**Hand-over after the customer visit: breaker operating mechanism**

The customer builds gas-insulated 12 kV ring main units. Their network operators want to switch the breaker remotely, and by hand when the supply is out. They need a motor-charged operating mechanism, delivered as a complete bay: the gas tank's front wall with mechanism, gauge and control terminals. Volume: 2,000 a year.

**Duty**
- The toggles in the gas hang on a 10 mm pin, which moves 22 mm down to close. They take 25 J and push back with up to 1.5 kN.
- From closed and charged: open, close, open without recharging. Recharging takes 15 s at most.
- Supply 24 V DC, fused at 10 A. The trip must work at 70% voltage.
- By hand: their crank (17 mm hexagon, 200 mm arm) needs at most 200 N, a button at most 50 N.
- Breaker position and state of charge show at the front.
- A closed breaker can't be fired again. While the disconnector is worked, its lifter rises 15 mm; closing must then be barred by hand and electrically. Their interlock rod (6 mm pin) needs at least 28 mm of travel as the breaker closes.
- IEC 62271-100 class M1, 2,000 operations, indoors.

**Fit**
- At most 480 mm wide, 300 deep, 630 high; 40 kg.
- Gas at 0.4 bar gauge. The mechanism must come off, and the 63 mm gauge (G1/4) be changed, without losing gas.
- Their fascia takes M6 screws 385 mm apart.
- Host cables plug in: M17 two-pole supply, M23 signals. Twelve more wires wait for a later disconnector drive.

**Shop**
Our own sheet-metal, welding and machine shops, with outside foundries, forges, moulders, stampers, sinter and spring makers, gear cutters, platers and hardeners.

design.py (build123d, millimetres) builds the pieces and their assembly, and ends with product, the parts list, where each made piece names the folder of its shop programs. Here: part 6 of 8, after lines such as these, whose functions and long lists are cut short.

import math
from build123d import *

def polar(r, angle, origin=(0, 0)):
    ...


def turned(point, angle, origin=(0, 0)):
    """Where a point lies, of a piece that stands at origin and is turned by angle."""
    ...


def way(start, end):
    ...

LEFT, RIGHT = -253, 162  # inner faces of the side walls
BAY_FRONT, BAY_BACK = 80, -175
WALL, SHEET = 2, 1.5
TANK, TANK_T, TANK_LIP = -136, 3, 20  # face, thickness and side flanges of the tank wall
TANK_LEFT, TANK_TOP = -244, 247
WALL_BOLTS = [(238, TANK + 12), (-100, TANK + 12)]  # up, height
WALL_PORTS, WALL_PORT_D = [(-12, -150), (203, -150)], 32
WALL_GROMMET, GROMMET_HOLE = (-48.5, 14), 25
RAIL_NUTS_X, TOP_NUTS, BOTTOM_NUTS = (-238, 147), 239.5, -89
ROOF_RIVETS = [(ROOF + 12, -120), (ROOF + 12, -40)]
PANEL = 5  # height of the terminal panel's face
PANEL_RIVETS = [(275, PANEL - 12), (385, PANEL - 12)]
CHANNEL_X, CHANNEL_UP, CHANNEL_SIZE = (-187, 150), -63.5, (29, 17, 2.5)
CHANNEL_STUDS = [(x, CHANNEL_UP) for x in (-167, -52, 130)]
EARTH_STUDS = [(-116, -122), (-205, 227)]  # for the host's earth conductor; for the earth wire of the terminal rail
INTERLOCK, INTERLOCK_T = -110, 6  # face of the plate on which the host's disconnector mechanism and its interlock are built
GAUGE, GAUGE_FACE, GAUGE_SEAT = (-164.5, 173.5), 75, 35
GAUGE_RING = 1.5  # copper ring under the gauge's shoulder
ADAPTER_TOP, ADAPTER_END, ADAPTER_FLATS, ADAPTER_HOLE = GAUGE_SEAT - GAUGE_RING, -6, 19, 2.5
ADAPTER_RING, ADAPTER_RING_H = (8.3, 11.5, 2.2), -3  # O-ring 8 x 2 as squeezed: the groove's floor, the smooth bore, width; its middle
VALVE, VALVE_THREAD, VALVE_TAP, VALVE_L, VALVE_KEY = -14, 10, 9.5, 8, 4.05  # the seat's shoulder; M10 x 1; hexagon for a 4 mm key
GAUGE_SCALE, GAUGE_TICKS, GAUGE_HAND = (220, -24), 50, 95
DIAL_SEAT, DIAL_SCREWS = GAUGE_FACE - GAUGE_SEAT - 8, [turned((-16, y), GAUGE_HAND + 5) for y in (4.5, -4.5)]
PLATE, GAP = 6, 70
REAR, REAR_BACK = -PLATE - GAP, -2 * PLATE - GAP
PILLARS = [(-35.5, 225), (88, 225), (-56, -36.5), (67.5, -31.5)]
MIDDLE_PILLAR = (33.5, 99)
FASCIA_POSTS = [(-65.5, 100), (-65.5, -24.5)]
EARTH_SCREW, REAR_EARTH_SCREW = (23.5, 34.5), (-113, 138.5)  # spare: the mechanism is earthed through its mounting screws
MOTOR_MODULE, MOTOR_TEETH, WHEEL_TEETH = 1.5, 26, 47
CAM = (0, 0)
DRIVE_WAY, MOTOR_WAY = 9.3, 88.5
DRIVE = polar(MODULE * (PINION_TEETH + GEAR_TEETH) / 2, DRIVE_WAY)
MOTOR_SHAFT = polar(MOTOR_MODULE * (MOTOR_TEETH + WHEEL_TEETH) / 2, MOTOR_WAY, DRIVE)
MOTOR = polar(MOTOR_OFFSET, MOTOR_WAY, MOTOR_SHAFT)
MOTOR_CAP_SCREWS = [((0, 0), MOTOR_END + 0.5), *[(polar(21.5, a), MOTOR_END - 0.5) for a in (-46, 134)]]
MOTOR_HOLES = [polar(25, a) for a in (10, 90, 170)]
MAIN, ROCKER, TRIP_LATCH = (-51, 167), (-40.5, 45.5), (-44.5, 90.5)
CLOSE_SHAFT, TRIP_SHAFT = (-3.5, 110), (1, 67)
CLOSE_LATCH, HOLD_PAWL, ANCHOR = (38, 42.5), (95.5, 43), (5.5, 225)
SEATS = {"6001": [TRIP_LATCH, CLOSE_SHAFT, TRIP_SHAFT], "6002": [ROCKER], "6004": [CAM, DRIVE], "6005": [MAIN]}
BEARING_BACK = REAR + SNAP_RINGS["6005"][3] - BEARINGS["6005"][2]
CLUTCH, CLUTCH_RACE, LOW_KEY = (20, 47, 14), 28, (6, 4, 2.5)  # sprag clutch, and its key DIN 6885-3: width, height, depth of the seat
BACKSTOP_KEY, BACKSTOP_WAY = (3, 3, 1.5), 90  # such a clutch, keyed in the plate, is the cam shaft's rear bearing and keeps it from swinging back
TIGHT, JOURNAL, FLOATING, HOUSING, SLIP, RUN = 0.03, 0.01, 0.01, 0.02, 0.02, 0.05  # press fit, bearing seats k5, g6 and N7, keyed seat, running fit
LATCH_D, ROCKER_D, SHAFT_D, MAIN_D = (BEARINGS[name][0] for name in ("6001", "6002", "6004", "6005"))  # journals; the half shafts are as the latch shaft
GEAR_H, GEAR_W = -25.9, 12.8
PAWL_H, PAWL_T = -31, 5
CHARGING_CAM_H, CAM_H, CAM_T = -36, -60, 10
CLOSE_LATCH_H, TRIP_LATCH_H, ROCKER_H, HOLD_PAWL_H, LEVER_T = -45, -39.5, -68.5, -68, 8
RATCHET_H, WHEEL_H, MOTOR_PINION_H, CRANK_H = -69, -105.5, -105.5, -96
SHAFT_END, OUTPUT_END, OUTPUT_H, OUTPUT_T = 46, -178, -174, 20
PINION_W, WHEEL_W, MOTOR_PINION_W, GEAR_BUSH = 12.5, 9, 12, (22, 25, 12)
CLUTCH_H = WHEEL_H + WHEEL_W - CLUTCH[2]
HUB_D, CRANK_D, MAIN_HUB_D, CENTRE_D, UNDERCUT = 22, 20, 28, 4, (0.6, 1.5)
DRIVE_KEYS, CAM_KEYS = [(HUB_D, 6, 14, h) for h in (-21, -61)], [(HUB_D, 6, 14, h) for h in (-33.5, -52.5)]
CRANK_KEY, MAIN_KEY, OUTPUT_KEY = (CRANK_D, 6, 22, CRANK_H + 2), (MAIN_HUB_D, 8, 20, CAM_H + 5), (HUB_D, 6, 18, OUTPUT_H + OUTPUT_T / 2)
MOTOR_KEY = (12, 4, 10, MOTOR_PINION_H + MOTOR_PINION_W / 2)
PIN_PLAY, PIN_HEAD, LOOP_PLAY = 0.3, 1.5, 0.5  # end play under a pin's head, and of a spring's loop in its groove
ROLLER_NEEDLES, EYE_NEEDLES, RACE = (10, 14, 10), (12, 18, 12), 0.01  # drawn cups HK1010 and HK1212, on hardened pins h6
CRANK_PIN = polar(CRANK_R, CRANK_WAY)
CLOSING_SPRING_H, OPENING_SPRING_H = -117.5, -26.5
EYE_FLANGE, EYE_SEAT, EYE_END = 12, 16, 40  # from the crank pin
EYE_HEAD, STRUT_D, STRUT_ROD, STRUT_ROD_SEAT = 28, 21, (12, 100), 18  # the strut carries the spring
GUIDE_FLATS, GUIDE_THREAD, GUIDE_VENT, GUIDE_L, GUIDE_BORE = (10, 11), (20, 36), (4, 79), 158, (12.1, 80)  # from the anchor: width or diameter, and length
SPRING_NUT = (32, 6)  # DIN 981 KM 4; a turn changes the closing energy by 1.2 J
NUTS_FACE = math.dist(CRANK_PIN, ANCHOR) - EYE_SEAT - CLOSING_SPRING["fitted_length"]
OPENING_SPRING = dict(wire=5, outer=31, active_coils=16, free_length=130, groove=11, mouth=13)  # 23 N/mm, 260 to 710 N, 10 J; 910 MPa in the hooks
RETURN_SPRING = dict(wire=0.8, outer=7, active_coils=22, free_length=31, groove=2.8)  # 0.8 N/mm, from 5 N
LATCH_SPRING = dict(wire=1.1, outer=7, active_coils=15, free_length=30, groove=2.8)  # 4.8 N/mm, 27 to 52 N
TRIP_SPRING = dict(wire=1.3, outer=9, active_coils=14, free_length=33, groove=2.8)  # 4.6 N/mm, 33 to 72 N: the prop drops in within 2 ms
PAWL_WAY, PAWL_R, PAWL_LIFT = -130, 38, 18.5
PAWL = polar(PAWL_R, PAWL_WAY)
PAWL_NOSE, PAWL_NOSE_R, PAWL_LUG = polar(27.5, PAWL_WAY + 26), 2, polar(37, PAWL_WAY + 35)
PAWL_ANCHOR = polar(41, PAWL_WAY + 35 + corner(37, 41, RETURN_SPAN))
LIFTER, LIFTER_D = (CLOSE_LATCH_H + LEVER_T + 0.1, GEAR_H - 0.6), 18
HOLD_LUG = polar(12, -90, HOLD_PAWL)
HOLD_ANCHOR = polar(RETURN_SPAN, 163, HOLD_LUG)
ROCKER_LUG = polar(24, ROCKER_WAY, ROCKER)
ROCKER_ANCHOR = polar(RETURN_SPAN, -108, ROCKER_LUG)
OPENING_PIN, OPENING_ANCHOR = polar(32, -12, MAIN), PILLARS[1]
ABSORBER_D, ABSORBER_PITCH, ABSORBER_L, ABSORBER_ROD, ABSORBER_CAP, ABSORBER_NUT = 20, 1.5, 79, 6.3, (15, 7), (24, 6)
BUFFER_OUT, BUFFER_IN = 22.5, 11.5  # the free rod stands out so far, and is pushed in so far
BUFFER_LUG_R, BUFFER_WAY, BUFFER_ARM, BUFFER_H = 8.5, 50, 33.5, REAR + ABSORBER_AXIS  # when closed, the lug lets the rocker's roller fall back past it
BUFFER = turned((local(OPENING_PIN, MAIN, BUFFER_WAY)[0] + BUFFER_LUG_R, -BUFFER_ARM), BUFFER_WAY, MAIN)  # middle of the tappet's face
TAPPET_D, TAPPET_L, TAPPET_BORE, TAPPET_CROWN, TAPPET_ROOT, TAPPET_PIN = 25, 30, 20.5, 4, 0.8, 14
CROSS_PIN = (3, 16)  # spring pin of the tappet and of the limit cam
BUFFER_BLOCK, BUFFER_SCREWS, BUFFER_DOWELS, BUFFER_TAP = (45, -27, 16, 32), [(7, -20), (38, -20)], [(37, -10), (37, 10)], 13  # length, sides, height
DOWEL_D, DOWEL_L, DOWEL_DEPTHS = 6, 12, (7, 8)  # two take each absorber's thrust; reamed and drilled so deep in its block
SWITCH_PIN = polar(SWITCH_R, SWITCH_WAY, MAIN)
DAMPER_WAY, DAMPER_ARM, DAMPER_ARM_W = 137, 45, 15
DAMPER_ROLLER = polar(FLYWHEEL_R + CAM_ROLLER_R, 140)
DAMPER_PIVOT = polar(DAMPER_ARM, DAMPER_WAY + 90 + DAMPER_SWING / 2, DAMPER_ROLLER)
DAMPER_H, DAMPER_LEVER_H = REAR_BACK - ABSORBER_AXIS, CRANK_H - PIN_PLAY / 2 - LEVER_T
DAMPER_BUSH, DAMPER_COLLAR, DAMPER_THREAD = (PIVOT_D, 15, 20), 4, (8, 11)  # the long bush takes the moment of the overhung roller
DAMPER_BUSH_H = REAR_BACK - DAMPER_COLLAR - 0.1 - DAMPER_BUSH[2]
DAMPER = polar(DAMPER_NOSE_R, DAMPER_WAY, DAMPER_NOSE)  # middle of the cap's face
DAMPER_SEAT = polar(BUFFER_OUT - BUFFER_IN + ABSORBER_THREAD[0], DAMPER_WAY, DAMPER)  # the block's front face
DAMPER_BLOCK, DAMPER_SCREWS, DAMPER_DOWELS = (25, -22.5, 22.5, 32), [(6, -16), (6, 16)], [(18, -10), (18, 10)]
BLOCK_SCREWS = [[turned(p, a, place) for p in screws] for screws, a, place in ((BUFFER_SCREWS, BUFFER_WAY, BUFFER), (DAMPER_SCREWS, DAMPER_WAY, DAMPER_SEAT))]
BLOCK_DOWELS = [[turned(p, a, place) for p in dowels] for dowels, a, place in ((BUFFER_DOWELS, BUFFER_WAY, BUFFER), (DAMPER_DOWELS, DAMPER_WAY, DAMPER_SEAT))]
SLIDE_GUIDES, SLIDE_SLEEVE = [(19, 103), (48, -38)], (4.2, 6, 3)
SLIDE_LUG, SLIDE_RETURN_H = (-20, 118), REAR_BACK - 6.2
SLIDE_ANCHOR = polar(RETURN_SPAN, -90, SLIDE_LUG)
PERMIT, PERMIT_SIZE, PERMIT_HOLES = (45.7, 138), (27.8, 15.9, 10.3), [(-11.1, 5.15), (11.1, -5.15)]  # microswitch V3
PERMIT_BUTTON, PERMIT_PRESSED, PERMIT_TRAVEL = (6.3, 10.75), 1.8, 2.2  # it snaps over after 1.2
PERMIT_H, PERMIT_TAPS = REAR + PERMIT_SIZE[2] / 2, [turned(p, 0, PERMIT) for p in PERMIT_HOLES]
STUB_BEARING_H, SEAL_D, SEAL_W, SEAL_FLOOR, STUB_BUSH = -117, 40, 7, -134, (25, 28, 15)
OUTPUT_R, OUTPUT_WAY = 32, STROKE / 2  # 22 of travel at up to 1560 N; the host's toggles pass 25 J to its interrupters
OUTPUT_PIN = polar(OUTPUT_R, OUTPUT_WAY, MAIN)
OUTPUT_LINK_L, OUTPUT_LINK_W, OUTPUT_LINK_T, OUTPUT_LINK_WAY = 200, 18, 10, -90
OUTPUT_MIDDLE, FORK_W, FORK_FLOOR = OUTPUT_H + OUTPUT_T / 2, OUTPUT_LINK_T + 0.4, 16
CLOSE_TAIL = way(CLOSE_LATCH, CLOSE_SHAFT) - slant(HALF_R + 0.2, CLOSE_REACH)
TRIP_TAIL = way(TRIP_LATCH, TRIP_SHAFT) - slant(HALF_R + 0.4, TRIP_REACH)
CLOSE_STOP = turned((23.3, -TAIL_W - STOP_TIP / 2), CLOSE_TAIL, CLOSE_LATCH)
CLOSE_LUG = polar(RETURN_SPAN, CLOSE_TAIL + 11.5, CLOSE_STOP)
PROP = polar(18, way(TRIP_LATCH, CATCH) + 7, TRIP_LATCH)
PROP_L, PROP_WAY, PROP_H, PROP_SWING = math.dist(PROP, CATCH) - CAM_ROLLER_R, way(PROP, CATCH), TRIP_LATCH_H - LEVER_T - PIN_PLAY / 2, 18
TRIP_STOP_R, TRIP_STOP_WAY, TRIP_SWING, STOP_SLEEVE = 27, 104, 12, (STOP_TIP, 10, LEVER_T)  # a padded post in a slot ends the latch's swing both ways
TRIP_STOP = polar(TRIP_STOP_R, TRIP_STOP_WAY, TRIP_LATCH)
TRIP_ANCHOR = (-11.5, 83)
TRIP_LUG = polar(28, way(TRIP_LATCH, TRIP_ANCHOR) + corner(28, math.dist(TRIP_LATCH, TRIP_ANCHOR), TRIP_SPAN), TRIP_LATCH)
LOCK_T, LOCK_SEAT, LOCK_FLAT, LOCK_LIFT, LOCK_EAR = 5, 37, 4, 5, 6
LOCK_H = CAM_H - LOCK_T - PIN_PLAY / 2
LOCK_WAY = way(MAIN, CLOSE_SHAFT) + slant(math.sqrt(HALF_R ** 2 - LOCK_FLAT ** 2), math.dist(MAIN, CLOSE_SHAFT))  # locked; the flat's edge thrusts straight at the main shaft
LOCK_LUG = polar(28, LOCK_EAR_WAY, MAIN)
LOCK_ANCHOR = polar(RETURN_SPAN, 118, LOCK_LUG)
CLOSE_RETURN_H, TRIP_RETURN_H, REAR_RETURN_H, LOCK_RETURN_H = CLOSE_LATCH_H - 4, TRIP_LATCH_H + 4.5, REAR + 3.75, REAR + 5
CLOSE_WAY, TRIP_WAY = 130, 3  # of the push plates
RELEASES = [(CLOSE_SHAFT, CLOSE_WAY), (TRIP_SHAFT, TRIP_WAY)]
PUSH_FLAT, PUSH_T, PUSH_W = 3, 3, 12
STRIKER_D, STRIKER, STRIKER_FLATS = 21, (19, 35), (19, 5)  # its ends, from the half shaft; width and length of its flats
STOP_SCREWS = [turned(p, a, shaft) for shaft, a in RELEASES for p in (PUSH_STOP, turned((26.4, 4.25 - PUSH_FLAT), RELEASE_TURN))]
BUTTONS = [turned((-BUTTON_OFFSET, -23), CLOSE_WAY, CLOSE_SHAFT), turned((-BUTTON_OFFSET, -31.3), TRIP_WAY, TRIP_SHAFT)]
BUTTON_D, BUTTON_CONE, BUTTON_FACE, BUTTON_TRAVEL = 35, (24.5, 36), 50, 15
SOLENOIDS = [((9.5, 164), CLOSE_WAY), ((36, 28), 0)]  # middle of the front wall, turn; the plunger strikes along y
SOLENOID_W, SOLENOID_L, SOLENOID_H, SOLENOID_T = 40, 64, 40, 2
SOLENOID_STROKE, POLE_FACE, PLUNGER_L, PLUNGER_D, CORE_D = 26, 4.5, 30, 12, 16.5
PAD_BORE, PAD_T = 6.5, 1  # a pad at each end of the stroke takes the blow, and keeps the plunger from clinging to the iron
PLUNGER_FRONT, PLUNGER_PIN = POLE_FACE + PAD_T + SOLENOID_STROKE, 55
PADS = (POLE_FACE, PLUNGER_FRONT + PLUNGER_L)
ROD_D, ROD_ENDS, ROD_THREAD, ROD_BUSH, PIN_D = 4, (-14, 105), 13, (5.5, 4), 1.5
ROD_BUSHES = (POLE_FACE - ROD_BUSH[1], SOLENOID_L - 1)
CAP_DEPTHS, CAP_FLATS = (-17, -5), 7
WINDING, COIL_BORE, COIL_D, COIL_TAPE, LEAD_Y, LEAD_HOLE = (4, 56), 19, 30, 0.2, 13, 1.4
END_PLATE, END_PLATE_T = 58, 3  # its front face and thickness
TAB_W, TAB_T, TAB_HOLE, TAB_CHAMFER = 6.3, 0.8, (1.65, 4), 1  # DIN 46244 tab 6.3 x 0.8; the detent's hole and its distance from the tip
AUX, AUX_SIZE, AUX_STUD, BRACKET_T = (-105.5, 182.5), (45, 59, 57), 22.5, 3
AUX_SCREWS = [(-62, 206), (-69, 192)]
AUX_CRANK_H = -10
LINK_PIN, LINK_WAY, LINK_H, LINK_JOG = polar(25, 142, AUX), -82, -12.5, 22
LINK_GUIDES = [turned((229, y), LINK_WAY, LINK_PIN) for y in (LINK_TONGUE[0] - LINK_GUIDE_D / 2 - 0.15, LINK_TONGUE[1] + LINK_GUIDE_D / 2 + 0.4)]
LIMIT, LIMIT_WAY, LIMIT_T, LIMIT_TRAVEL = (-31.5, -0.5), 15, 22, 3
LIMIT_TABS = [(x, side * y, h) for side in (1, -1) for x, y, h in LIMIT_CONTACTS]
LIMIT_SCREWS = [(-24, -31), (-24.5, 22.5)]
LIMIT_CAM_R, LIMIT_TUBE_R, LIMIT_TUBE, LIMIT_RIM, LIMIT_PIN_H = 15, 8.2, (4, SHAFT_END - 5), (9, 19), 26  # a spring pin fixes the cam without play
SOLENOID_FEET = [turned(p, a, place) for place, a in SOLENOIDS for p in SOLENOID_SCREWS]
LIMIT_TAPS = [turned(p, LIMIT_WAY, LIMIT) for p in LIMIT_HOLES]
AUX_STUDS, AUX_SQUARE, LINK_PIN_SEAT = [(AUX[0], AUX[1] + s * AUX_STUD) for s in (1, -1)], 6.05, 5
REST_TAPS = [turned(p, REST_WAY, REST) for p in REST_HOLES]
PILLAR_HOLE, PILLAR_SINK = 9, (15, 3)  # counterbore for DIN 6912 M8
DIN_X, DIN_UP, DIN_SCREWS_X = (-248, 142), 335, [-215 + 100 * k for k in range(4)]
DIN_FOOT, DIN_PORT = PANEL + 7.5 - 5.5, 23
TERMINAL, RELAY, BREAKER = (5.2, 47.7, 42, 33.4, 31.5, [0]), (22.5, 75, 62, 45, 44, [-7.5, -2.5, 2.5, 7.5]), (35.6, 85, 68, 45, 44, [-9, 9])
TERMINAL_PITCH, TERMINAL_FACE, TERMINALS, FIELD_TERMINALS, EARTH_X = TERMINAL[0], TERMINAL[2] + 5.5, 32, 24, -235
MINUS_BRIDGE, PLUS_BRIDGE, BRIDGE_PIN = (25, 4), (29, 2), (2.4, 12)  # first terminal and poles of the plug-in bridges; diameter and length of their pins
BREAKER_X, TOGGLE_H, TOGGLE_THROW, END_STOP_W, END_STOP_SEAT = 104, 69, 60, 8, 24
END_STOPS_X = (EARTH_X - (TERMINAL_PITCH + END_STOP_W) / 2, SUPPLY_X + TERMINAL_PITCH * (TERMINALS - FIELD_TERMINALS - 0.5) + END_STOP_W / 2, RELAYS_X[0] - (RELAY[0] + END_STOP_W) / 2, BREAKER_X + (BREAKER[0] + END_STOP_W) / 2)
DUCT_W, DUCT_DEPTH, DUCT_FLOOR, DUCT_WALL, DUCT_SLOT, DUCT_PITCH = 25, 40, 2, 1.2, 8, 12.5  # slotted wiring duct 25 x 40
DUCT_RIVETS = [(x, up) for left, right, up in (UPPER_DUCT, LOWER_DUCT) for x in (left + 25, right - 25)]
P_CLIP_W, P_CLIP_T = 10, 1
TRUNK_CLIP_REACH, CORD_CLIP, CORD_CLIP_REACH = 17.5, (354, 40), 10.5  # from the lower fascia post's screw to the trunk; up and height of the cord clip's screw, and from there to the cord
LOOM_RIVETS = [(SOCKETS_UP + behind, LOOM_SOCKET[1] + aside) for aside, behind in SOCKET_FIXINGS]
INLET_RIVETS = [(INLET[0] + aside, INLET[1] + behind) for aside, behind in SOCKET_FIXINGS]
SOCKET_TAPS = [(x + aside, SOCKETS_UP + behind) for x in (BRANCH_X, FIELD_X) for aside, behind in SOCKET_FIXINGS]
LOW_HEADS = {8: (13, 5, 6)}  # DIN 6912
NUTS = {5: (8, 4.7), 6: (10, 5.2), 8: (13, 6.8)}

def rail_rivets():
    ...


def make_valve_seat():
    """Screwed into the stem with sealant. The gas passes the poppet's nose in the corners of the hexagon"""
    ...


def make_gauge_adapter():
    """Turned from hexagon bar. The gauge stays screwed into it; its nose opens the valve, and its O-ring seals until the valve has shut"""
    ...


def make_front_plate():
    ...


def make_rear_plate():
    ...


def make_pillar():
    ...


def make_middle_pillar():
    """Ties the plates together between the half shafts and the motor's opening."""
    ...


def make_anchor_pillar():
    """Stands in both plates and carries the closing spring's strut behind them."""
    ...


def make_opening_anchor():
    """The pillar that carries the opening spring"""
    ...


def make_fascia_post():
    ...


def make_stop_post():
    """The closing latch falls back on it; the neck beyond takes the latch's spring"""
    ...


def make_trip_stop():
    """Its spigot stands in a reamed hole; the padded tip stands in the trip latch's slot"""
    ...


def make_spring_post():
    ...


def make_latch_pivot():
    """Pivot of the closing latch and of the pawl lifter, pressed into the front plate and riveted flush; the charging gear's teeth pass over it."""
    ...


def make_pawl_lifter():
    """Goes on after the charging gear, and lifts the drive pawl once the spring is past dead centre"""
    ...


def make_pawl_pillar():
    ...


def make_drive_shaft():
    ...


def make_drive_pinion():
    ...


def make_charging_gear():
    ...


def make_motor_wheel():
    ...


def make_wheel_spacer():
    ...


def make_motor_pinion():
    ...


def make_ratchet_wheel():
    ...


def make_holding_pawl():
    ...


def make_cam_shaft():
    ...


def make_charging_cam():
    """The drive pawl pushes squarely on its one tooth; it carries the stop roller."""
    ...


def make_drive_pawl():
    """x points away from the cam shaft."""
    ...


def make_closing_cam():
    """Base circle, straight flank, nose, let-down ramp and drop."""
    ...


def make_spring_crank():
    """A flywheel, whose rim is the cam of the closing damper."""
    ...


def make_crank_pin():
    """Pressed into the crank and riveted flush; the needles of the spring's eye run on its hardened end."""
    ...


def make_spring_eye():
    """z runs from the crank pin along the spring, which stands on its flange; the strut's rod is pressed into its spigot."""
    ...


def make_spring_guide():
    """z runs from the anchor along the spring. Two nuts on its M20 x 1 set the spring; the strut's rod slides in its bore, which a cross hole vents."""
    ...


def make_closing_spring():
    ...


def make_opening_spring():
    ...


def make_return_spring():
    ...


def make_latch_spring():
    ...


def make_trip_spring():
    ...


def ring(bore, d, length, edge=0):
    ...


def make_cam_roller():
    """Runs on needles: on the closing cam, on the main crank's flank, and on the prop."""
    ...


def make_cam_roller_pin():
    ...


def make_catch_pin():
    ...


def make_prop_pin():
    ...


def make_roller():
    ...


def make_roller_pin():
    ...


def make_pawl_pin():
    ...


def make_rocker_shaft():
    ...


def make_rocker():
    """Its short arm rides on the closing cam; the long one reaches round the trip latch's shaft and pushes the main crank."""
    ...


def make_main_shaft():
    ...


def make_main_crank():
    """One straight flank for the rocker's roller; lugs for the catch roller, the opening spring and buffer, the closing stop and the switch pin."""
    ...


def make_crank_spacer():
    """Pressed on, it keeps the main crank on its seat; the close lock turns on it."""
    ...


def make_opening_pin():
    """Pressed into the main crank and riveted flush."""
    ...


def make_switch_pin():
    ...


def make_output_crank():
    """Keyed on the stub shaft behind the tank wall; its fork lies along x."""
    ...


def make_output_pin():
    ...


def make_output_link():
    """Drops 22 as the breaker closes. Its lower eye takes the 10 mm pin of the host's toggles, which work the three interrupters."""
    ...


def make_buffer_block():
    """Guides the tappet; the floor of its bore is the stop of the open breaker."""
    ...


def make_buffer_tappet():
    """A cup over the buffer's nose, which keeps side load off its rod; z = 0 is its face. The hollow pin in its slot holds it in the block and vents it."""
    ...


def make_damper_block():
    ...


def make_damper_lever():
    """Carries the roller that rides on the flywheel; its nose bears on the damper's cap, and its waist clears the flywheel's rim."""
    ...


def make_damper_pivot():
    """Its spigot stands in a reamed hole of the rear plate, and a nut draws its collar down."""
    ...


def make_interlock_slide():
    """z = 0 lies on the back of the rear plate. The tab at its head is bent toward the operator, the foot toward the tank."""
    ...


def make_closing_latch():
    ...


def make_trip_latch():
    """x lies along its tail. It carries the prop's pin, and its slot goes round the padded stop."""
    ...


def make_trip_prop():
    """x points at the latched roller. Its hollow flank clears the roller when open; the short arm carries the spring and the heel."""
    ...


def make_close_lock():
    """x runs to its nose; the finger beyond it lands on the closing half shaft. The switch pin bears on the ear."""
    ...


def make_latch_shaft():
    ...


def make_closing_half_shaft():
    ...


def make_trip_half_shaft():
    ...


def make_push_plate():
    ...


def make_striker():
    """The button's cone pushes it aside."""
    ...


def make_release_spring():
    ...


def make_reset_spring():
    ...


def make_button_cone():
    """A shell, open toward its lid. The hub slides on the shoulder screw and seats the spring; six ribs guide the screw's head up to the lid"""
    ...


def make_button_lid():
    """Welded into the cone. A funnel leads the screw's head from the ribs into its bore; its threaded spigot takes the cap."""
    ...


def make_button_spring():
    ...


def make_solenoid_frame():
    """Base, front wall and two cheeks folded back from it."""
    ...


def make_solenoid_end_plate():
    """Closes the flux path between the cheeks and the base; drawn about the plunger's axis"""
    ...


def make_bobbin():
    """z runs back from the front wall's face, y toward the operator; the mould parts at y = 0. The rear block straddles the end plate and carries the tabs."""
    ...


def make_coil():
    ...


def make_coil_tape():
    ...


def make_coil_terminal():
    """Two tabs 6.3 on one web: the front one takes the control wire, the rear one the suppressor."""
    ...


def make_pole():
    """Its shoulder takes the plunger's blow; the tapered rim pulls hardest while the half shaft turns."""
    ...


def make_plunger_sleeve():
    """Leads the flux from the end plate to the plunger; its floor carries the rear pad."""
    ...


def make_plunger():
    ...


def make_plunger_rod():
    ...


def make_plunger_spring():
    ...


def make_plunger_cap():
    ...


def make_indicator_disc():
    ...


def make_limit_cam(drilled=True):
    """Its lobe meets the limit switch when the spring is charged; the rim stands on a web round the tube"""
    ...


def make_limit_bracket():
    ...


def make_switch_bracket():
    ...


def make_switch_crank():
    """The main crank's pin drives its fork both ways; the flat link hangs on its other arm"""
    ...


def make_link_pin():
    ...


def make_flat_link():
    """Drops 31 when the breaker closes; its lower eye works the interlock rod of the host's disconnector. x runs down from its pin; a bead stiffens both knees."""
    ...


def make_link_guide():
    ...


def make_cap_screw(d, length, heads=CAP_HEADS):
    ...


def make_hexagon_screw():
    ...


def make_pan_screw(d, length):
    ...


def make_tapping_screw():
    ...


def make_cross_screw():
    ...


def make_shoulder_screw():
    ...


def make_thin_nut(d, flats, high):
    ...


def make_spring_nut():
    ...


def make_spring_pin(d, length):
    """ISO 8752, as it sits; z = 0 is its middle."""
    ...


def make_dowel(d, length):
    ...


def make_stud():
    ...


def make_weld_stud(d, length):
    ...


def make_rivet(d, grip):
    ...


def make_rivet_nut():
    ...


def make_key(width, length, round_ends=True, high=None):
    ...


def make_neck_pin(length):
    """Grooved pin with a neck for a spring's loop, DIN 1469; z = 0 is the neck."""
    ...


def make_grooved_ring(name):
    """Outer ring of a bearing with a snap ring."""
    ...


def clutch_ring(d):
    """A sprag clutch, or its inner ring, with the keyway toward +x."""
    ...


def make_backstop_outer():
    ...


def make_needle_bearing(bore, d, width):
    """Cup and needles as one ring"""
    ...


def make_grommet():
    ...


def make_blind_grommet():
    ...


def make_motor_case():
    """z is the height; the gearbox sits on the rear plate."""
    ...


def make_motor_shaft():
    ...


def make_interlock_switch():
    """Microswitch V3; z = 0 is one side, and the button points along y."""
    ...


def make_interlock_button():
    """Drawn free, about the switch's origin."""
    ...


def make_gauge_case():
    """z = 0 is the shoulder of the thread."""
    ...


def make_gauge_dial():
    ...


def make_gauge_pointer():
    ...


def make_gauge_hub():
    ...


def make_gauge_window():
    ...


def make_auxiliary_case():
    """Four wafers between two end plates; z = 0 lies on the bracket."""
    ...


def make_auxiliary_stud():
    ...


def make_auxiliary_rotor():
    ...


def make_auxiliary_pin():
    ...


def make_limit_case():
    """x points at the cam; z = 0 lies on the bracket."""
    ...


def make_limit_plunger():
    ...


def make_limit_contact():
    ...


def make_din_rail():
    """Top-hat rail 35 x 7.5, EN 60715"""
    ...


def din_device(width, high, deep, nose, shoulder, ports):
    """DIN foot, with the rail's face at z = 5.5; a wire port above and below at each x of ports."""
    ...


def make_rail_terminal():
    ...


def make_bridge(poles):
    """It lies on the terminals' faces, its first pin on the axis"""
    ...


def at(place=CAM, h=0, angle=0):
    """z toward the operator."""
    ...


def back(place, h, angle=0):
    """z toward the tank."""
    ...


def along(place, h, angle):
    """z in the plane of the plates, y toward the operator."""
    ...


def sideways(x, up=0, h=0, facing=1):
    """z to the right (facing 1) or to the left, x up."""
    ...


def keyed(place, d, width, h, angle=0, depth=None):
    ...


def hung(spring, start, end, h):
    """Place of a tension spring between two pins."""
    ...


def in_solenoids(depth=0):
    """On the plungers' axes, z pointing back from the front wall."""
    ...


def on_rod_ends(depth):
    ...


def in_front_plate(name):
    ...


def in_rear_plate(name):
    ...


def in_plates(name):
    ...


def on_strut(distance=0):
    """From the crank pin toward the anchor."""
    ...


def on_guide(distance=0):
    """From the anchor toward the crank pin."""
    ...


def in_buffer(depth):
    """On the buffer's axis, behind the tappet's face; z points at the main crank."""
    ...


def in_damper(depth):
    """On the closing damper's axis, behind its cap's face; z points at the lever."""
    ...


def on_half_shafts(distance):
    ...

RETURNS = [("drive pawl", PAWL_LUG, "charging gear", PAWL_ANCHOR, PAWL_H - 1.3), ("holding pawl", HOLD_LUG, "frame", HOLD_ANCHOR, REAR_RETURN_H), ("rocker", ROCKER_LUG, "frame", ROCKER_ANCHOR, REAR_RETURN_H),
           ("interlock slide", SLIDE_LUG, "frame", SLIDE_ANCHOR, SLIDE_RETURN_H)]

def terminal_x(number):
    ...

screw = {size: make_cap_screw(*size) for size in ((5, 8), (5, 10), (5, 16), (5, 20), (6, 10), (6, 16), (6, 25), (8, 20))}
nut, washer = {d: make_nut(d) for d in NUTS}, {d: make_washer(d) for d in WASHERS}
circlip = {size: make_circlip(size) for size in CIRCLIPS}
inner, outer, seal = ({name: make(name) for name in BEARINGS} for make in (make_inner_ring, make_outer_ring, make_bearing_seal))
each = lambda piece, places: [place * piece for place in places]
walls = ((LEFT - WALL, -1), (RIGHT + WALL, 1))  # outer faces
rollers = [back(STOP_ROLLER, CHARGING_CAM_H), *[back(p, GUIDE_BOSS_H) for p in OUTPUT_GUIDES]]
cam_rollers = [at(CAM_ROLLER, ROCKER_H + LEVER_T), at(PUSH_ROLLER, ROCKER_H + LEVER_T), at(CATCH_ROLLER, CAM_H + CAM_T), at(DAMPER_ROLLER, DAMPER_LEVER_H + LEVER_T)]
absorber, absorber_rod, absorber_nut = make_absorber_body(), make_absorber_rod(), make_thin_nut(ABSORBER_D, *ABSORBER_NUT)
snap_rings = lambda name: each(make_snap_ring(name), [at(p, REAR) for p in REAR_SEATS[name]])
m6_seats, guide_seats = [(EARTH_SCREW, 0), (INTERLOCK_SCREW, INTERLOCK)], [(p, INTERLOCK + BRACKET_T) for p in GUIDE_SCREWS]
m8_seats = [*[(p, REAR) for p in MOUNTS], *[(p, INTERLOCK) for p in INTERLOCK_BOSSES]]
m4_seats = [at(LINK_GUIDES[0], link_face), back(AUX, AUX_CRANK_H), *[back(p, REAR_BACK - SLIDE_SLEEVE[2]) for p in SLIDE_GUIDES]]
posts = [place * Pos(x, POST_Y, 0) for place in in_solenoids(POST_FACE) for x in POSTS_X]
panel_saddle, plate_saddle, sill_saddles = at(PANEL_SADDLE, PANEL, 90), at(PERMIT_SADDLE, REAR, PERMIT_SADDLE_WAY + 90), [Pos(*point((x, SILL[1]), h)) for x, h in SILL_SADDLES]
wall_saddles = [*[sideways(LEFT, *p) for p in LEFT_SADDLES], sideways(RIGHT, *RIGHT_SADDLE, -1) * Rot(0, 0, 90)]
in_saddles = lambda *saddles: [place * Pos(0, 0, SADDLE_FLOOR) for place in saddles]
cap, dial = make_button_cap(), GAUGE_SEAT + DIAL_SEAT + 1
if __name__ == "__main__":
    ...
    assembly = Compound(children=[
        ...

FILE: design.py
        at(GAUGE, VALVE) * make_valve_seat(),  # Valve seat-1
        at(GAUGE) * make_gauge_adapter(),  # Gauge adapter-1
        at(GAUGE, ADAPTER_RING_H - ADAPTER_RING[2] / 2) * ring(*ADAPTER_RING, 0.4),  # Adapter ring-1
        at(GAUGE, ADAPTER_TOP) * ring(14.2, 18, GAUGE_RING, 0.1),  # Sealing ring-1
        at(GAUGE, GAUGE_SEAT) * make_gauge_case(),  # Gauge case-1
        at(GAUGE, dial - 1) * make_gauge_dial(),  # Gauge dial-1
        at(GAUGE, dial, GAUGE_HAND) * make_gauge_pointer(),  # Gauge pointer-1
        at(GAUGE, dial) * make_gauge_hub(),  # Gauge hub-1
        *each(make_pan_screw(2, 4), [at(turned(p, 0, GAUGE), dial, 30) for p in DIAL_SCREWS]),  # Dial screw
        at(GAUGE, GAUGE_FACE - 4) * make_gauge_window(),  # Gauge window-1
        sideways(LEFT - WALL, *WALL_GROMMET) * make_grommet(),  # Grommet-1
        *each(make_blind_grommet(), [sideways(LEFT - WALL, *p) for p in WALL_PORTS]),  # Blind grommet
        *each(ring(6.4, 12, TANK_LEFT - LEFT), [sideways(LEFT, *p) for p in WALL_BOLTS]),  # Wall spacer
        *each(make_rivet_nut(), [at((x, up), BAY_FRONT) for up in (TOP_NUTS, BOTTOM_NUTS) for x in RAIL_NUTS_X]),  # Rivet nut
        *each(make_rivet(3, 2 * WALL + SHEET), [sideways(x, *p, facing) for x, facing in walls for p in rail_rivets()]),  # Rail rivet
        *each(make_rivet(4, WALL + SHEET), [*[sideways(x, *p, facing) for x, facing in walls for p in ROOF_RIVETS + PANEL_RIVETS], *[at(p, PANEL + DUCT_FLOOR) for p in DUCT_RIVETS], *in_saddles(panel_saddle, *sill_saddles)]),  # Panel rivet
        *each(make_rivet(4, 2 * WALL), [*[sideways(x, *p, facing) for (x, facing), places in zip(walls, (LOOM_RIVETS, INLET_RIVETS)) for p in places], *in_saddles(*wall_saddles)]),  # Wall rivet
        *each(make_rivet(4, 1 + SHEET), [at((x, DIN_UP), PANEL + 1) for x in DIN_SCREWS_X]),  # Short rivet
        *each(make_weld_stud(8, 25), [at(p, TANK) for p in CHANNEL_STUDS]),  # Channel stud
        *each(make_weld_stud(6, 16), [at(p, TANK) for p in EARTH_STUDS]),  # Earth stud

        at() * make_front_plate(),  # Front plate-1
        at(h=REAR) * make_rear_plate(),  # Rear plate-1
        *each(make_pillar(), [at(p, REAR) for p in PILLARS if p != OPENING_ANCHOR]),  # Pillar
        at(MIDDLE_PILLAR, REAR) * make_middle_pillar(),  # Middle pillar-1
        at(ANCHOR) * make_anchor_pillar(),  # Anchor pillar-1
        at(OPENING_ANCHOR, REAR) * make_opening_anchor(),  # Opening anchor-1
        *each(make_fascia_post(), [at(p) for p in FASCIA_POSTS]),  # Fascia post
        at(CLOSE_STOP) * make_stop_post(),  # Stop post-1
        at(TRIP_STOP) * make_trip_stop(),  # Trip stop-1
        at(TRIP_STOP, TRIP_LATCH_H + 0.5) * ring(*STOP_SLEEVE),  # Stop sleeve-1
        at(TRIP_ANCHOR) * make_spring_post(),  # Spring post-1
        at(CLOSE_LATCH) * make_latch_pivot(),  # Latch pivot-1
        at(CLOSE_LATCH, LIFTER[0]) * make_pawl_lifter(),  # Pawl lifter-1
        at(HOLD_PAWL) * make_pawl_pillar(),  # Pawl pillar-1
        *each(outer["6001"], in_front_plate("6001")),  # Outer ring 6001
        *each(make_grooved_ring("6001"), in_rear_plate("6001")),  # Grooved ring 6001
        *snap_rings("6001"),  # Snap ring 6001
        *each(inner["6001"], in_plates("6001")),  # Inner ring 6001
        *each(seal["6001"], [at(p, -0.3) for p in SEATS["6001"]]),  # Seal 6001
        *each(outer["6002"], in_front_plate("6002")),  # Outer ring 6002
        *each(make_grooved_ring("6002"), in_rear_plate("6002")),  # Grooved ring 6002
        *snap_rings("6002"),  # Snap ring 6002
        *each(inner["6002"], in_plates("6002")),  # Inner ring 6002
        *each(seal["6002"], [at(p, -0.3) for p in SEATS["6002"]]),  # Seal 6002
        *each(outer["6004"], in_front_plate("6004")),  # Outer ring 6004
        *each(make_grooved_ring("6004"), in_rear_plate("6004")),  # Grooved ring 6004
        *snap_rings("6004"),  # Snap ring 6004
        *each(inner["6004"], in_plates("6004")),  # Inner ring 6004
        *each(seal["6004"], [at(p, -0.3) for p in SEATS["6004"]]),  # Seal 6004
        *each(outer["6005"], in_front_plate("6005") + [at(MAIN, STUB_BEARING_H)]),  # Outer ring 6005
        *each(make_grooved_ring("6005"), in_rear_plate("6005")),  # Grooved ring 6005
        *snap_rings("6005"),  # Snap ring 6005
        *each(inner["6005"], in_plates("6005") + [at(MAIN, STUB_BEARING_H)]),  # Inner ring 6005
        *each(seal["6005"], [at(p, -0.3) for p in SEATS["6005"]]),  # Seal 6005
        at(CAM, BEARING_BACK, BACKSTOP_WAY) * make_backstop_outer(),  # Backstop outer ring-1
        at(CAM, BEARING_BACK) * clutch_ring(CLUTCH_RACE),  # Backstop inner ring-1
        keyed(CAM, CLUTCH[1], 3, REAR - PLATE / 2, BACKSTOP_WAY, BACKSTOP_KEY[2]) * make_key(3, PLATE, False, BACKSTOP_KEY[1]),  # Key 3x6-1

        at(MOTOR) * make_motor_case(),  # Motor case-1
        at(MOTOR_SHAFT, 0, MOTOR_WAY + 180 / MOTOR_TEETH) * make_motor_shaft(),  # Motor shaft-1
        at(MOTOR_SHAFT, MOTOR_PINION_H, MOTOR_WAY + 180 / MOTOR_TEETH) * make_motor_pinion(),  # Motor pinion-1
        at(DRIVE, WHEEL_H, MOTOR_WAY) * make_motor_wheel(),  # Motor wheel-1
        at(DRIVE, CLUTCH_H, DRIVE_WAY) * clutch_ring(CLUTCH[1]),  # Sprag clutch-1
        back(DRIVE, BEARING_BACK) * make_wheel_spacer(),  # Wheel spacer-1
        at(DRIVE, 0, DRIVE_WAY) * make_drive_shaft(),  # Drive shaft-1
        at(DRIVE, GEAR_H + 0.4, DRIVE_WAY) * make_drive_pinion(),  # Drive pinion-1
        at(DRIVE, RATCHET_H, DRIVE_WAY) * make_ratchet_wheel(),  # Ratchet wheel-1
        at(HOLD_PAWL, HOLD_PAWL_H) * make_holding_pawl(),  # Holding pawl-1
        at() * make_cam_shaft(),  # Cam shaft-1
        at(CAM, GEAR_H, DRIVE_WAY) * make_charging_gear(),  # Charging gear-1
        at(CAM, GEAR_H + 0.4) * ring(*GEAR_BUSH),  # Gear bush-1
        at(PAWL, PAWL_H, PAWL_WAY) * make_drive_pawl(),  # Drive pawl-1
        back(PAWL, GEAR_H) * make_pawl_pin(),  # Pawl pin-1
        at(CAM, CHARGING_CAM_H) * make_charging_cam(),  # Charging cam-1
        at(CAM, CAM_H) * make_closing_cam(),  # Closing cam-1
        at(CAM, CRANK_H) * make_spring_crank(),  # Spring crank-1
        at(CRANK_PIN) * make_crank_pin(),  # Crank pin-1
        on_strut() * make_spring_eye(),  # Spring eye-1
        at(CRANK_PIN, CLOSING_SPRING_H - EYE_NEEDLES[2] / 2) * make_needle_bearing(*EYE_NEEDLES),  # Eye needle bearing-1
        on_strut(EYE_END - STRUT_ROD_SEAT) * make_dowel(*STRUT_ROD),  # Strut rod-1
        on_guide() * make_spring_guide(),  # Spring guide-1
        *each(make_spring_nut(), [on_guide(NUTS_FACE - k * SPRING_NUT[1]) for k in (1, 2)]),  # Spring nut
        on_strut(EYE_SEAT) * make_closing_spring(),  # Closing spring-1
        *each(ring(20.1, 26, 1), [at(CAM, -13), at(CAM, BEARING_BACK - 1), at(DRIVE, -13)]),  # Shim
        *each(make_key(6, 14), [keyed(place, d, width, h, a) for place, a, keys in ((CAM, 0, CAM_KEYS), (DRIVE, DRIVE_WAY, DRIVE_KEYS)) for d, width, _, h in keys]),  # Key 6x14
        keyed(CAM, CRANK_D, 6, CRANK_H + CAM_T / 2) * make_key(6, CAM_T, round_ends=False),  # Key 6x10-1
        *each(make_key(LOW_KEY[0], CLUTCH[2], False, LOW_KEY[1]), [keyed(place, SHAFT_D, LOW_KEY[0], h + CLUTCH[2] / 2, a, LOW_KEY[2]) for place, a, h in ((DRIVE, DRIVE_WAY, CLUTCH_H), (CAM, 0, BEARING_BACK))]),  # Clutch key
        keyed(MOTOR_SHAFT, *MOTOR_KEY[:2], MOTOR_KEY[3], MOTOR_WAY + 180 / MOTOR_TEETH) * make_key(*MOTOR_KEY[1:3]),  # Key 4x10-1
        keyed(MAIN, *MAIN_KEY[:2], MAIN_KEY[3], 90) * make_key(*MAIN_KEY[1:3]),  # Key 8x20-1
        keyed(MAIN, *OUTPUT_KEY[:2], OUTPUT_KEY[3], 90) * make_key(*OUTPUT_KEY[1:3]),  # Key 6x18-1
        *each(circlip[10], [back(CLOSE_LATCH, CLOSE_LATCH_H - 0.1), back(HOLD_PAWL, HOLD_PAWL_H - 0.1, -70), back(OUTPUT_PIN, OUTPUT_H - PIN_PLAY / 2), back(ANCHOR, CLOSING_SPRING_H - (GUIDE_FLATS[0] + PIN_PLAY) / 2), back(DAMPER_PIVOT, DAMPER_BUSH_H - 0.1)]),  # Circlip 10
        *each(circlip[12], [back(MOTOR_SHAFT, MOTOR_PINION_H), back(CRANK_PIN, CLOSING_SPRING_H - (EYE_NEEDLES[2] + PIN_PLAY) / 2)]),  # Circlip 12
        *each(circlip[20], [back(CAM, CRANK_H), back(DRIVE, CLUTCH_H)]),  # Circlip 20
        *each(circlip[22], [back(CAM, CAM_H), back(MAIN, OUTPUT_H), back(DRIVE, RATCHET_H)]),  # Circlip 22

        at(ROCKER) * make_rocker_shaft(),  # Rocker shaft-1
        at(ROCKER, ROCKER_H) * make_rocker(),  # Rocker-1
        *each(make_cam_roller(), [place * Pos(0, 0, PIN_PLAY / 2) for place in cam_rollers]),  # Cam roller
        *each(make_needle_bearing(*ROLLER_NEEDLES), [place * Pos(0, 0, PIN_PLAY / 2) for place in cam_rollers]),  # Roller needle bearing
        *each(make_cam_roller_pin(), [*cam_rollers[:2], cam_rollers[3]]),  # Cam roller pin
        cam_rollers[2] * make_catch_pin(),  # Catch pin-1
        *each(make_roller(), [place * Pos(0, 0, PIN_PLAY / 2) for place in rollers]),  # Roller
        *each(make_roller_pin(), rollers),  # Roller pin
        at(MAIN, 0, 90) * make_main_shaft(),  # Main shaft-1
        at(MAIN, CAM_H) * make_main_crank(),  # Main crank-1
        at(MAIN, 0, 90) * make_crank_spacer(),  # Crank spacer-1
        at(MAIN, LOCK_H, LOCK_WAY + LOCK_LIFT) * make_close_lock(),  # Close lock-1
        at(OPENING_PIN) * make_opening_pin(),  # Opening pin-1
        at(SWITCH_PIN) * make_switch_pin(),  # Switch pin-1
        hung(OPENING_SPRING, OPENING_PIN, OPENING_ANCHOR, OPENING_SPRING_H) * make_opening_spring(),  # Opening spring-1
        at(MAIN, OUTPUT_H, OUTPUT_WAY) * make_output_crank(),  # Output crank-1
        at(OUTPUT_PIN) * make_output_pin(),  # Output pin-1
        at(OUTPUT_PIN, OUTPUT_MIDDLE - OUTPUT_LINK_T / 2, OUTPUT_LINK_WAY) * make_output_link(),  # Output link-1

        at(BUFFER, REAR, BUFFER_WAY) * make_buffer_block(),  # Buffer block-1
        *each(make_dowel(DOWEL_D, DOWEL_L), [*[at(p, REAR_BACK) for p in BLOCK_DOWELS[0]], *[back(p, REAR) for p in BLOCK_DOWELS[1]]]),  # Dowel
        in_buffer(0) * make_buffer_tappet(),  # Buffer tappet-1
        *each(make_spring_pin(*CROSS_PIN), [in_buffer(TAPPET_PIN) * Pos(-BUFFER_BLOCK[1] - CROSS_PIN[1] / 2, 0, 0) * Rot(0, 90, 0), along(CAM, LIMIT_PIN_H, 0)]),  # Cross pin
        in_buffer(TAPPET_CROWN + BUFFER_OUT - BUFFER_IN) * absorber,  # Buffer body-1
        in_buffer(TAPPET_CROWN + BUFFER_OUT) * absorber_rod,  # Buffer rod-1
        in_buffer(BUFFER_BLOCK[0] + ABSORBER_NUT[1]) * absorber_nut,  # Buffer nut-1
        back(DAMPER_SEAT, REAR_BACK, DAMPER_WAY) * make_damper_block(),  # Damper block-1
        in_damper(BUFFER_OUT - BUFFER_IN) * absorber,  # Damper body-1
        in_damper(BUFFER_OUT) * absorber_rod,  # Damper rod-1
        in_damper(math.dist(DAMPER, DAMPER_SEAT) + DAMPER_BLOCK[0] + ABSORBER_NUT[1]) * absorber_nut,  # Buffer nut-2
        at(DAMPER_PIVOT) * make_damper_pivot(),  # Damper pivot-1
        at(DAMPER_PIVOT, DAMPER_LEVER_H, way(DAMPER_PIVOT, DAMPER_ROLLER)) * make_damper_lever(),  # Damper lever-1
        at(DAMPER_PIVOT, DAMPER_BUSH_H) * ring(DAMPER_BUSH[0], DAMPER_BUSH[1] + HOUSING, DAMPER_BUSH[2], 0.5),  # Damper bush-1
        at(h=REAR_BACK) * make_interlock_slide(),  # Interlock slide-1
        *each(ring(*SLIDE_SLEEVE), [back(p, REAR_BACK) for p in SLIDE_GUIDES]),  # Slide sleeve
        at(PERMIT, REAR) * make_interlock_switch(),  # Interlock switch case-1
        at(polar(PERMIT_PRESSED, -90, PERMIT), REAR) * make_interlock_button(),  # Interlock switch plunger-1
        at(CLOSE_LATCH, CLOSE_LATCH_H, CLOSE_TAIL) * make_closing_latch(),  # Closing latch-1
        at(TRIP_LATCH, TRIP_LATCH_H, TRIP_TAIL) * make_trip_latch(),  # Trip latch-1
        at(PROP, PROP_H, PROP_WAY) * make_trip_prop(),  # Trip prop-1
        back(PROP, TRIP_LATCH_H) * make_prop_pin(),  # Prop pin-1
        at(TRIP_LATCH) * make_latch_shaft(),  # Latch shaft-1
        at(CLOSE_SHAFT, 0, CLOSE_WAY) * make_closing_half_shaft(),  # Closing half shaft-1
        at(TRIP_SHAFT, 0, TRIP_WAY) * make_trip_half_shaft(),  # Trip half shaft-1
        *each(make_return_spring(), [hung(RETURN_SPRING, start, end, h) for _, start, _, end, h in RETURNS]),  # Return spring
        *each(make_latch_spring(), [hung(LATCH_SPRING, CLOSE_LUG, CLOSE_STOP, CLOSE_RETURN_H), hung(LATCH_SPRING, LOCK_LUG, LOCK_ANCHOR, LOCK_RETURN_H)]),  # Latch spring
        hung(TRIP_SPRING, TRIP_LUG, TRIP_ANCHOR, TRIP_RETURN_H) * make_trip_spring(),  # Trip spring-1
        *each(make_neck_pin(8), [back(PAWL_LUG, RETURNS[0][4]), back(SLIDE_LUG, SLIDE_RETURN_H)]),  # Neck pin 4x8
        *each(make_neck_pin(16), [back(PAWL_ANCHOR, RETURNS[0][4]), back(SLIDE_ANCHOR, SLIDE_RETURN_H)]),  # Neck pin 4x16
        *each(make_neck_pin(12), [back(HOLD_LUG, REAR_RETURN_H), back(ROCKER_LUG, REAR_RETURN_H), back(CLOSE_LUG, CLOSE_RETURN_H), at(TRIP_LUG, TRIP_RETURN_H), at(HOLD_ANCHOR, REAR_RETURN_H), at(ROCKER_ANCHOR, REAR_RETURN_H), back(LOCK_LUG, LOCK_RETURN_H), at(LOCK_ANCHOR, LOCK_RETURN_H)]),  # Neck pin 4x12

        *each(make_push_plate(), on_half_shafts(PUSH_FLAT)),  # Push plate
        *each(make_stud(), on_half_shafts(STRIKER[1] + 3)),  # Stud
        *each(make_striker(), on_half_shafts(STRIKER[0])),  # Striker
        at(CLOSE_SHAFT, 0, CLOSE_WAY) * make_release_spring(),  # Release spring-1
        at(TRIP_SHAFT, 0, TRIP_WAY) * make_reset_spring(),  # Reset spring-1
        *each(ring(12.2, 15, 7.5), [at(shaft, 0.1) for shaft, _ in RELEASES]),  # Spring spacer
        *each(make_shoulder_screw(), [at(p) for p in BUTTONS]),  # Shoulder screw
        *each(make_button_spring(), [at(p) for p in BUTTONS]),  # Button spring
        *each(make_button_cone(), [at(p) for p in BUTTONS]),  # Button cone
        *each(make_button_lid(), [at(p) for p in BUTTONS]),  # Button lid
        at(BUTTONS[0], BUTTON_FACE) * cap,  # Close cap-1
        at(BUTTONS[1], BUTTON_FACE) * cap,  # Open cap-1
        *each(make_solenoid_frame(), [at(place, 0, a) for place, a in SOLENOIDS]),  # Solenoid frame
        *each(make_solenoid_end_plate(), in_solenoids(END_PLATE)),  # Solenoid end plate
        *each(make_bobbin(), in_solenoids()),  # Bobbin
        *each(make_coil(), in_solenoids(WINDING[0])),  # Coil
        *each(make_coil_tape(), in_solenoids(WINDING[0])),  # Coil tape
        *each(make_pole(), in_solenoids()),  # Pole
        *each(make_plunger_sleeve(), in_solenoids()),  # Plunger sleeve
        *each(make_plunger(), in_solenoids()),  # Plunger
        *each(make_plunger_rod(), in_solenoids()),  # Plunger rod
        *each(make_spring_pin(PIN_D, 8), [place * Rot(90, 0, 0) for place in in_solenoids(PLUNGER_PIN)]),  # Spring pin
        *each(ring(ROD_D, *ROD_BUSH, 0.15), [place for depth in ROD_BUSHES for place in in_solenoids(depth)]),  # Rod bush
        *each(ring(PAD_BORE, PLUNGER_D, PAD_T), [place for depth in PADS for place in in_solenoids(depth)]),  # Plunger pad
        *each(make_plunger_cap(), on_rod_ends(CAP_DEPTHS[0])),  # Plunger cap
        *each(make_thin_nut(ROD_D, CAP_FLATS, 2), on_rod_ends(CAP_DEPTHS[1])),  # Lock nut M4
        *each(make_plunger_spring(), in_solenoids(POLE_FACE)),  # Plunger spring
        *each(make_coil_terminal(), posts),  # Coil terminal
        *each(make_tapping_screw(), [place * Pos(0, 0, TAB_T) for place in posts]),  # Tab screw

        *each(make_indicator_disc(), [at(CAM, SHAFT_END), at(MAIN, SHAFT_END, 90)]),  # Indicator disc
        at() * make_limit_cam(),  # Limit cam-1
        at() * make_limit_bracket(),  # Limit bracket-1
        at(LIMIT, BRACKET_T, LIMIT_WAY) * make_limit_case(),  # Limit switch case-1
        at(LIMIT, BRACKET_T, LIMIT_WAY) * make_limit_plunger(),  # Limit switch plunger-1
        *each(make_limit_contact(), [at(turned((x - (x > -10), math.copysign(18, y)), LIMIT_WAY, LIMIT), BRACKET_T + LIMIT_T - 2.5, LIMIT_WAY + 180 * (y > 0)) for x, y, h in LIMIT_TABS if h > LIMIT_T / 2]),  # Limit switch contact
        at() * make_switch_bracket(),  # Switch bracket-1
        at(AUX, BRACKET_T) * make_auxiliary_case(),  # Auxiliary switch case-1
        at(AUX, BRACKET_T) * make_auxiliary_rotor(),  # Auxiliary switch rotor-1
        at(AUX, BRACKET_T) * make_auxiliary_pin(),  # Auxiliary switch pin-1
        *each(make_auxiliary_stud(), [at(p, BRACKET_T) for p in AUX_STUDS]),  # Auxiliary switch stud
        at(AUX, AUX_CRANK_H) * make_switch_crank(),  # Switch crank-1
        back(LINK_PIN, AUX_CRANK_H) * make_link_pin(),  # Link pin-1
        at(LINK_PIN, LINK_H, LINK_WAY) * make_flat_link(),  # Flat link-1
        *each(make_link_guide(), [at(p) for p in LINK_GUIDES]),  # Link guide

        *each(make_cap_screw(8, 16, LOW_HEADS), [at(p, -PILLAR_SINK[1]) for p in PILLARS]),  # Low screw M8x16
        *each(make_cross_screw(), [at(p, SHAFT_END + 4) for p in (CAM, MAIN)]),  # Sunk screw M4x12
        *each(screw[8, 20], [*[back(p, REAR_BACK) for p in PILLARS], *[at(p, h + 1.6) for p, h in m8_seats]]),  # Screw M8x20
        *each(washer[8], [*[at(p, h) for p, h in m8_seats], *[at(p, TANK + CHANNEL_SIZE[2]) for p in CHANNEL_STUDS], at(DAMPER_PIVOT, REAR)]),  # Washer M8
        *each(nut[8], [*[at(p, TANK + CHANNEL_SIZE[2] + 1.6) for p in CHANNEL_STUDS], at(DAMPER_PIVOT, REAR + 1.6)]),  # Nut M8
        *each(screw[6, 10], [*[at(p, BRACKET_T) for p in LIMIT_SCREWS], *[at(p, h + 1.6) for p, h in m6_seats]]),  # Screw M6x10
        *each(make_cap_screw(6, 12), [at(p, h + 1.6) for p, h in guide_seats]),  # Guide screw
        *each(washer[6], [*[at(p, h) for p, h in m6_seats + guide_seats], *[at(p, TANK + 0.8) for p in EARTH_STUDS]]),  # Washer M6
        *each(screw[6, 16], [back(FASCIA_POSTS[0], -PLATE), back(FASCIA_POSTS[1], -PLATE - 2 * P_CLIP_T), *[back(p, REAR_BACK) for p in BLOCK_SCREWS[0]], *[sideways(RIGHT + WALL, *p) for p in WALL_BOLTS], *[at(p, REAR) for p in BLOCK_SCREWS[1]]]),  # Screw M6x16
        *each(screw[6, 25], [sideways(LEFT - WALL, *p, -1) for p in WALL_BOLTS]),  # Screw M6x25
        *each(nut[6], [*[sideways(x, *p, facing) for x, facing in ((TANK_LEFT + TANK_T, 1), (RIGHT - TANK_T, -1)) for p in WALL_BOLTS], *[at(p, TANK + h) for p, h in zip(EARTH_STUDS, (2.4, 3.2))]]),  # Nut M6
        *each(screw[5, 8], [*[at(p, SOLENOID_T) for p in SOLENOID_FEET[1::2]], at(REAR_EARTH_SCREW, REAR)]),  # Screw M5x8
        *each(make_hexagon_screw(), [at(p, SOLENOID_T + 1) for p in SOLENOID_FEET[::2]]),  # Foot screw
        *each(screw[5, 10], [*[at(p, BRACKET_T + 1) for p in AUX_SCREWS], sideways(RIGHT + WALL, *CORD_CLIP)]),  # Screw M5x10
        *each(washer[5], [*[at(p, BRACKET_T) for p in AUX_SCREWS], at(CLOSE_STOP), at(TRIP_STOP), at(MIDDLE_PILLAR), *[at(p, SOLENOID_T) for p in SOLENOID_FEET[::2]]]),  # Washer M5
        *each(screw[5, 16], [at(CLOSE_STOP, 1), at(TRIP_STOP, 1), *[back(p, REAR_BACK) for p in LINK_GUIDES], *[back(turned(p, 0, MOTOR), REAR_BACK) for p in MOTOR_HOLES], at(MIDDLE_PILLAR, 1), back(MIDDLE_PILLAR, REAR_BACK)]),  # Screw M5x16
        *each(screw[5, 20], [at(p, 14) for p in STOP_SCREWS]),  # Stop screw
        *each(nut[5], [*[at(p, 0, 15) for p in STOP_SCREWS], *on_half_shafts(PUSH_FLAT + PUSH_T), *on_half_shafts(STRIKER[0] - NUTS[5][1]), *[back(p, 0) for p in AUX_STUDS], sideways(RIGHT - 2 * P_CLIP_T, *CORD_CLIP, -1)]),  # Nut M5
        *each(make_pan_screw(4, 8), [*[place * Pos(0, 0, 0.8) for place in m4_seats], *in_saddles(plate_saddle), *[at(p, INTERLOCK + WALL) for p in SOCKET_TAPS], *[at(p, WALL) for p in REST_TAPS]]),  # Pan screw M4x8
        *each(washer[4], m4_seats),  # Washer M4
        *each(make_pan_screw(3, 25), [*[at(p, BRACKET_T + LIMIT_T) for p in LIMIT_TAPS], *[at((x, DIN_UP), DIN_FOOT + END_STOP_SEAT) for x in END_STOPS_X]]),  # Pan screw M3x25
        *each(make_pan_screw(3, 16), [at(p, REAR + PERMIT_SIZE[2]) for p in PERMIT_TAPS]),  # Pan screw M3x16
        *each(make_pan_screw(3, 5), [at(turned(p, 0, MOTOR), h) for p, h in MOTOR_CAP_SCREWS]),  # Pan screw M3x5

        at((0, DIN_UP), PANEL) * make_din_rail(),  # DIN rail-1
        *each(make_rail_terminal(), [at((terminal_x(n + 1), DIN_UP), DIN_FOOT) for n in range(TERMINALS)]),  # Rail terminal
        at((EARTH_X, DIN_UP), DIN_FOOT) * din_device(*TERMINAL),  # Earth terminal-1
        at((terminal_x(MINUS_BRIDGE[0]), DIN_UP), DIN_FOOT + TERMINAL_FACE) * make_bridge(MINUS_BRIDGE[1]),  # Minus bridge-1
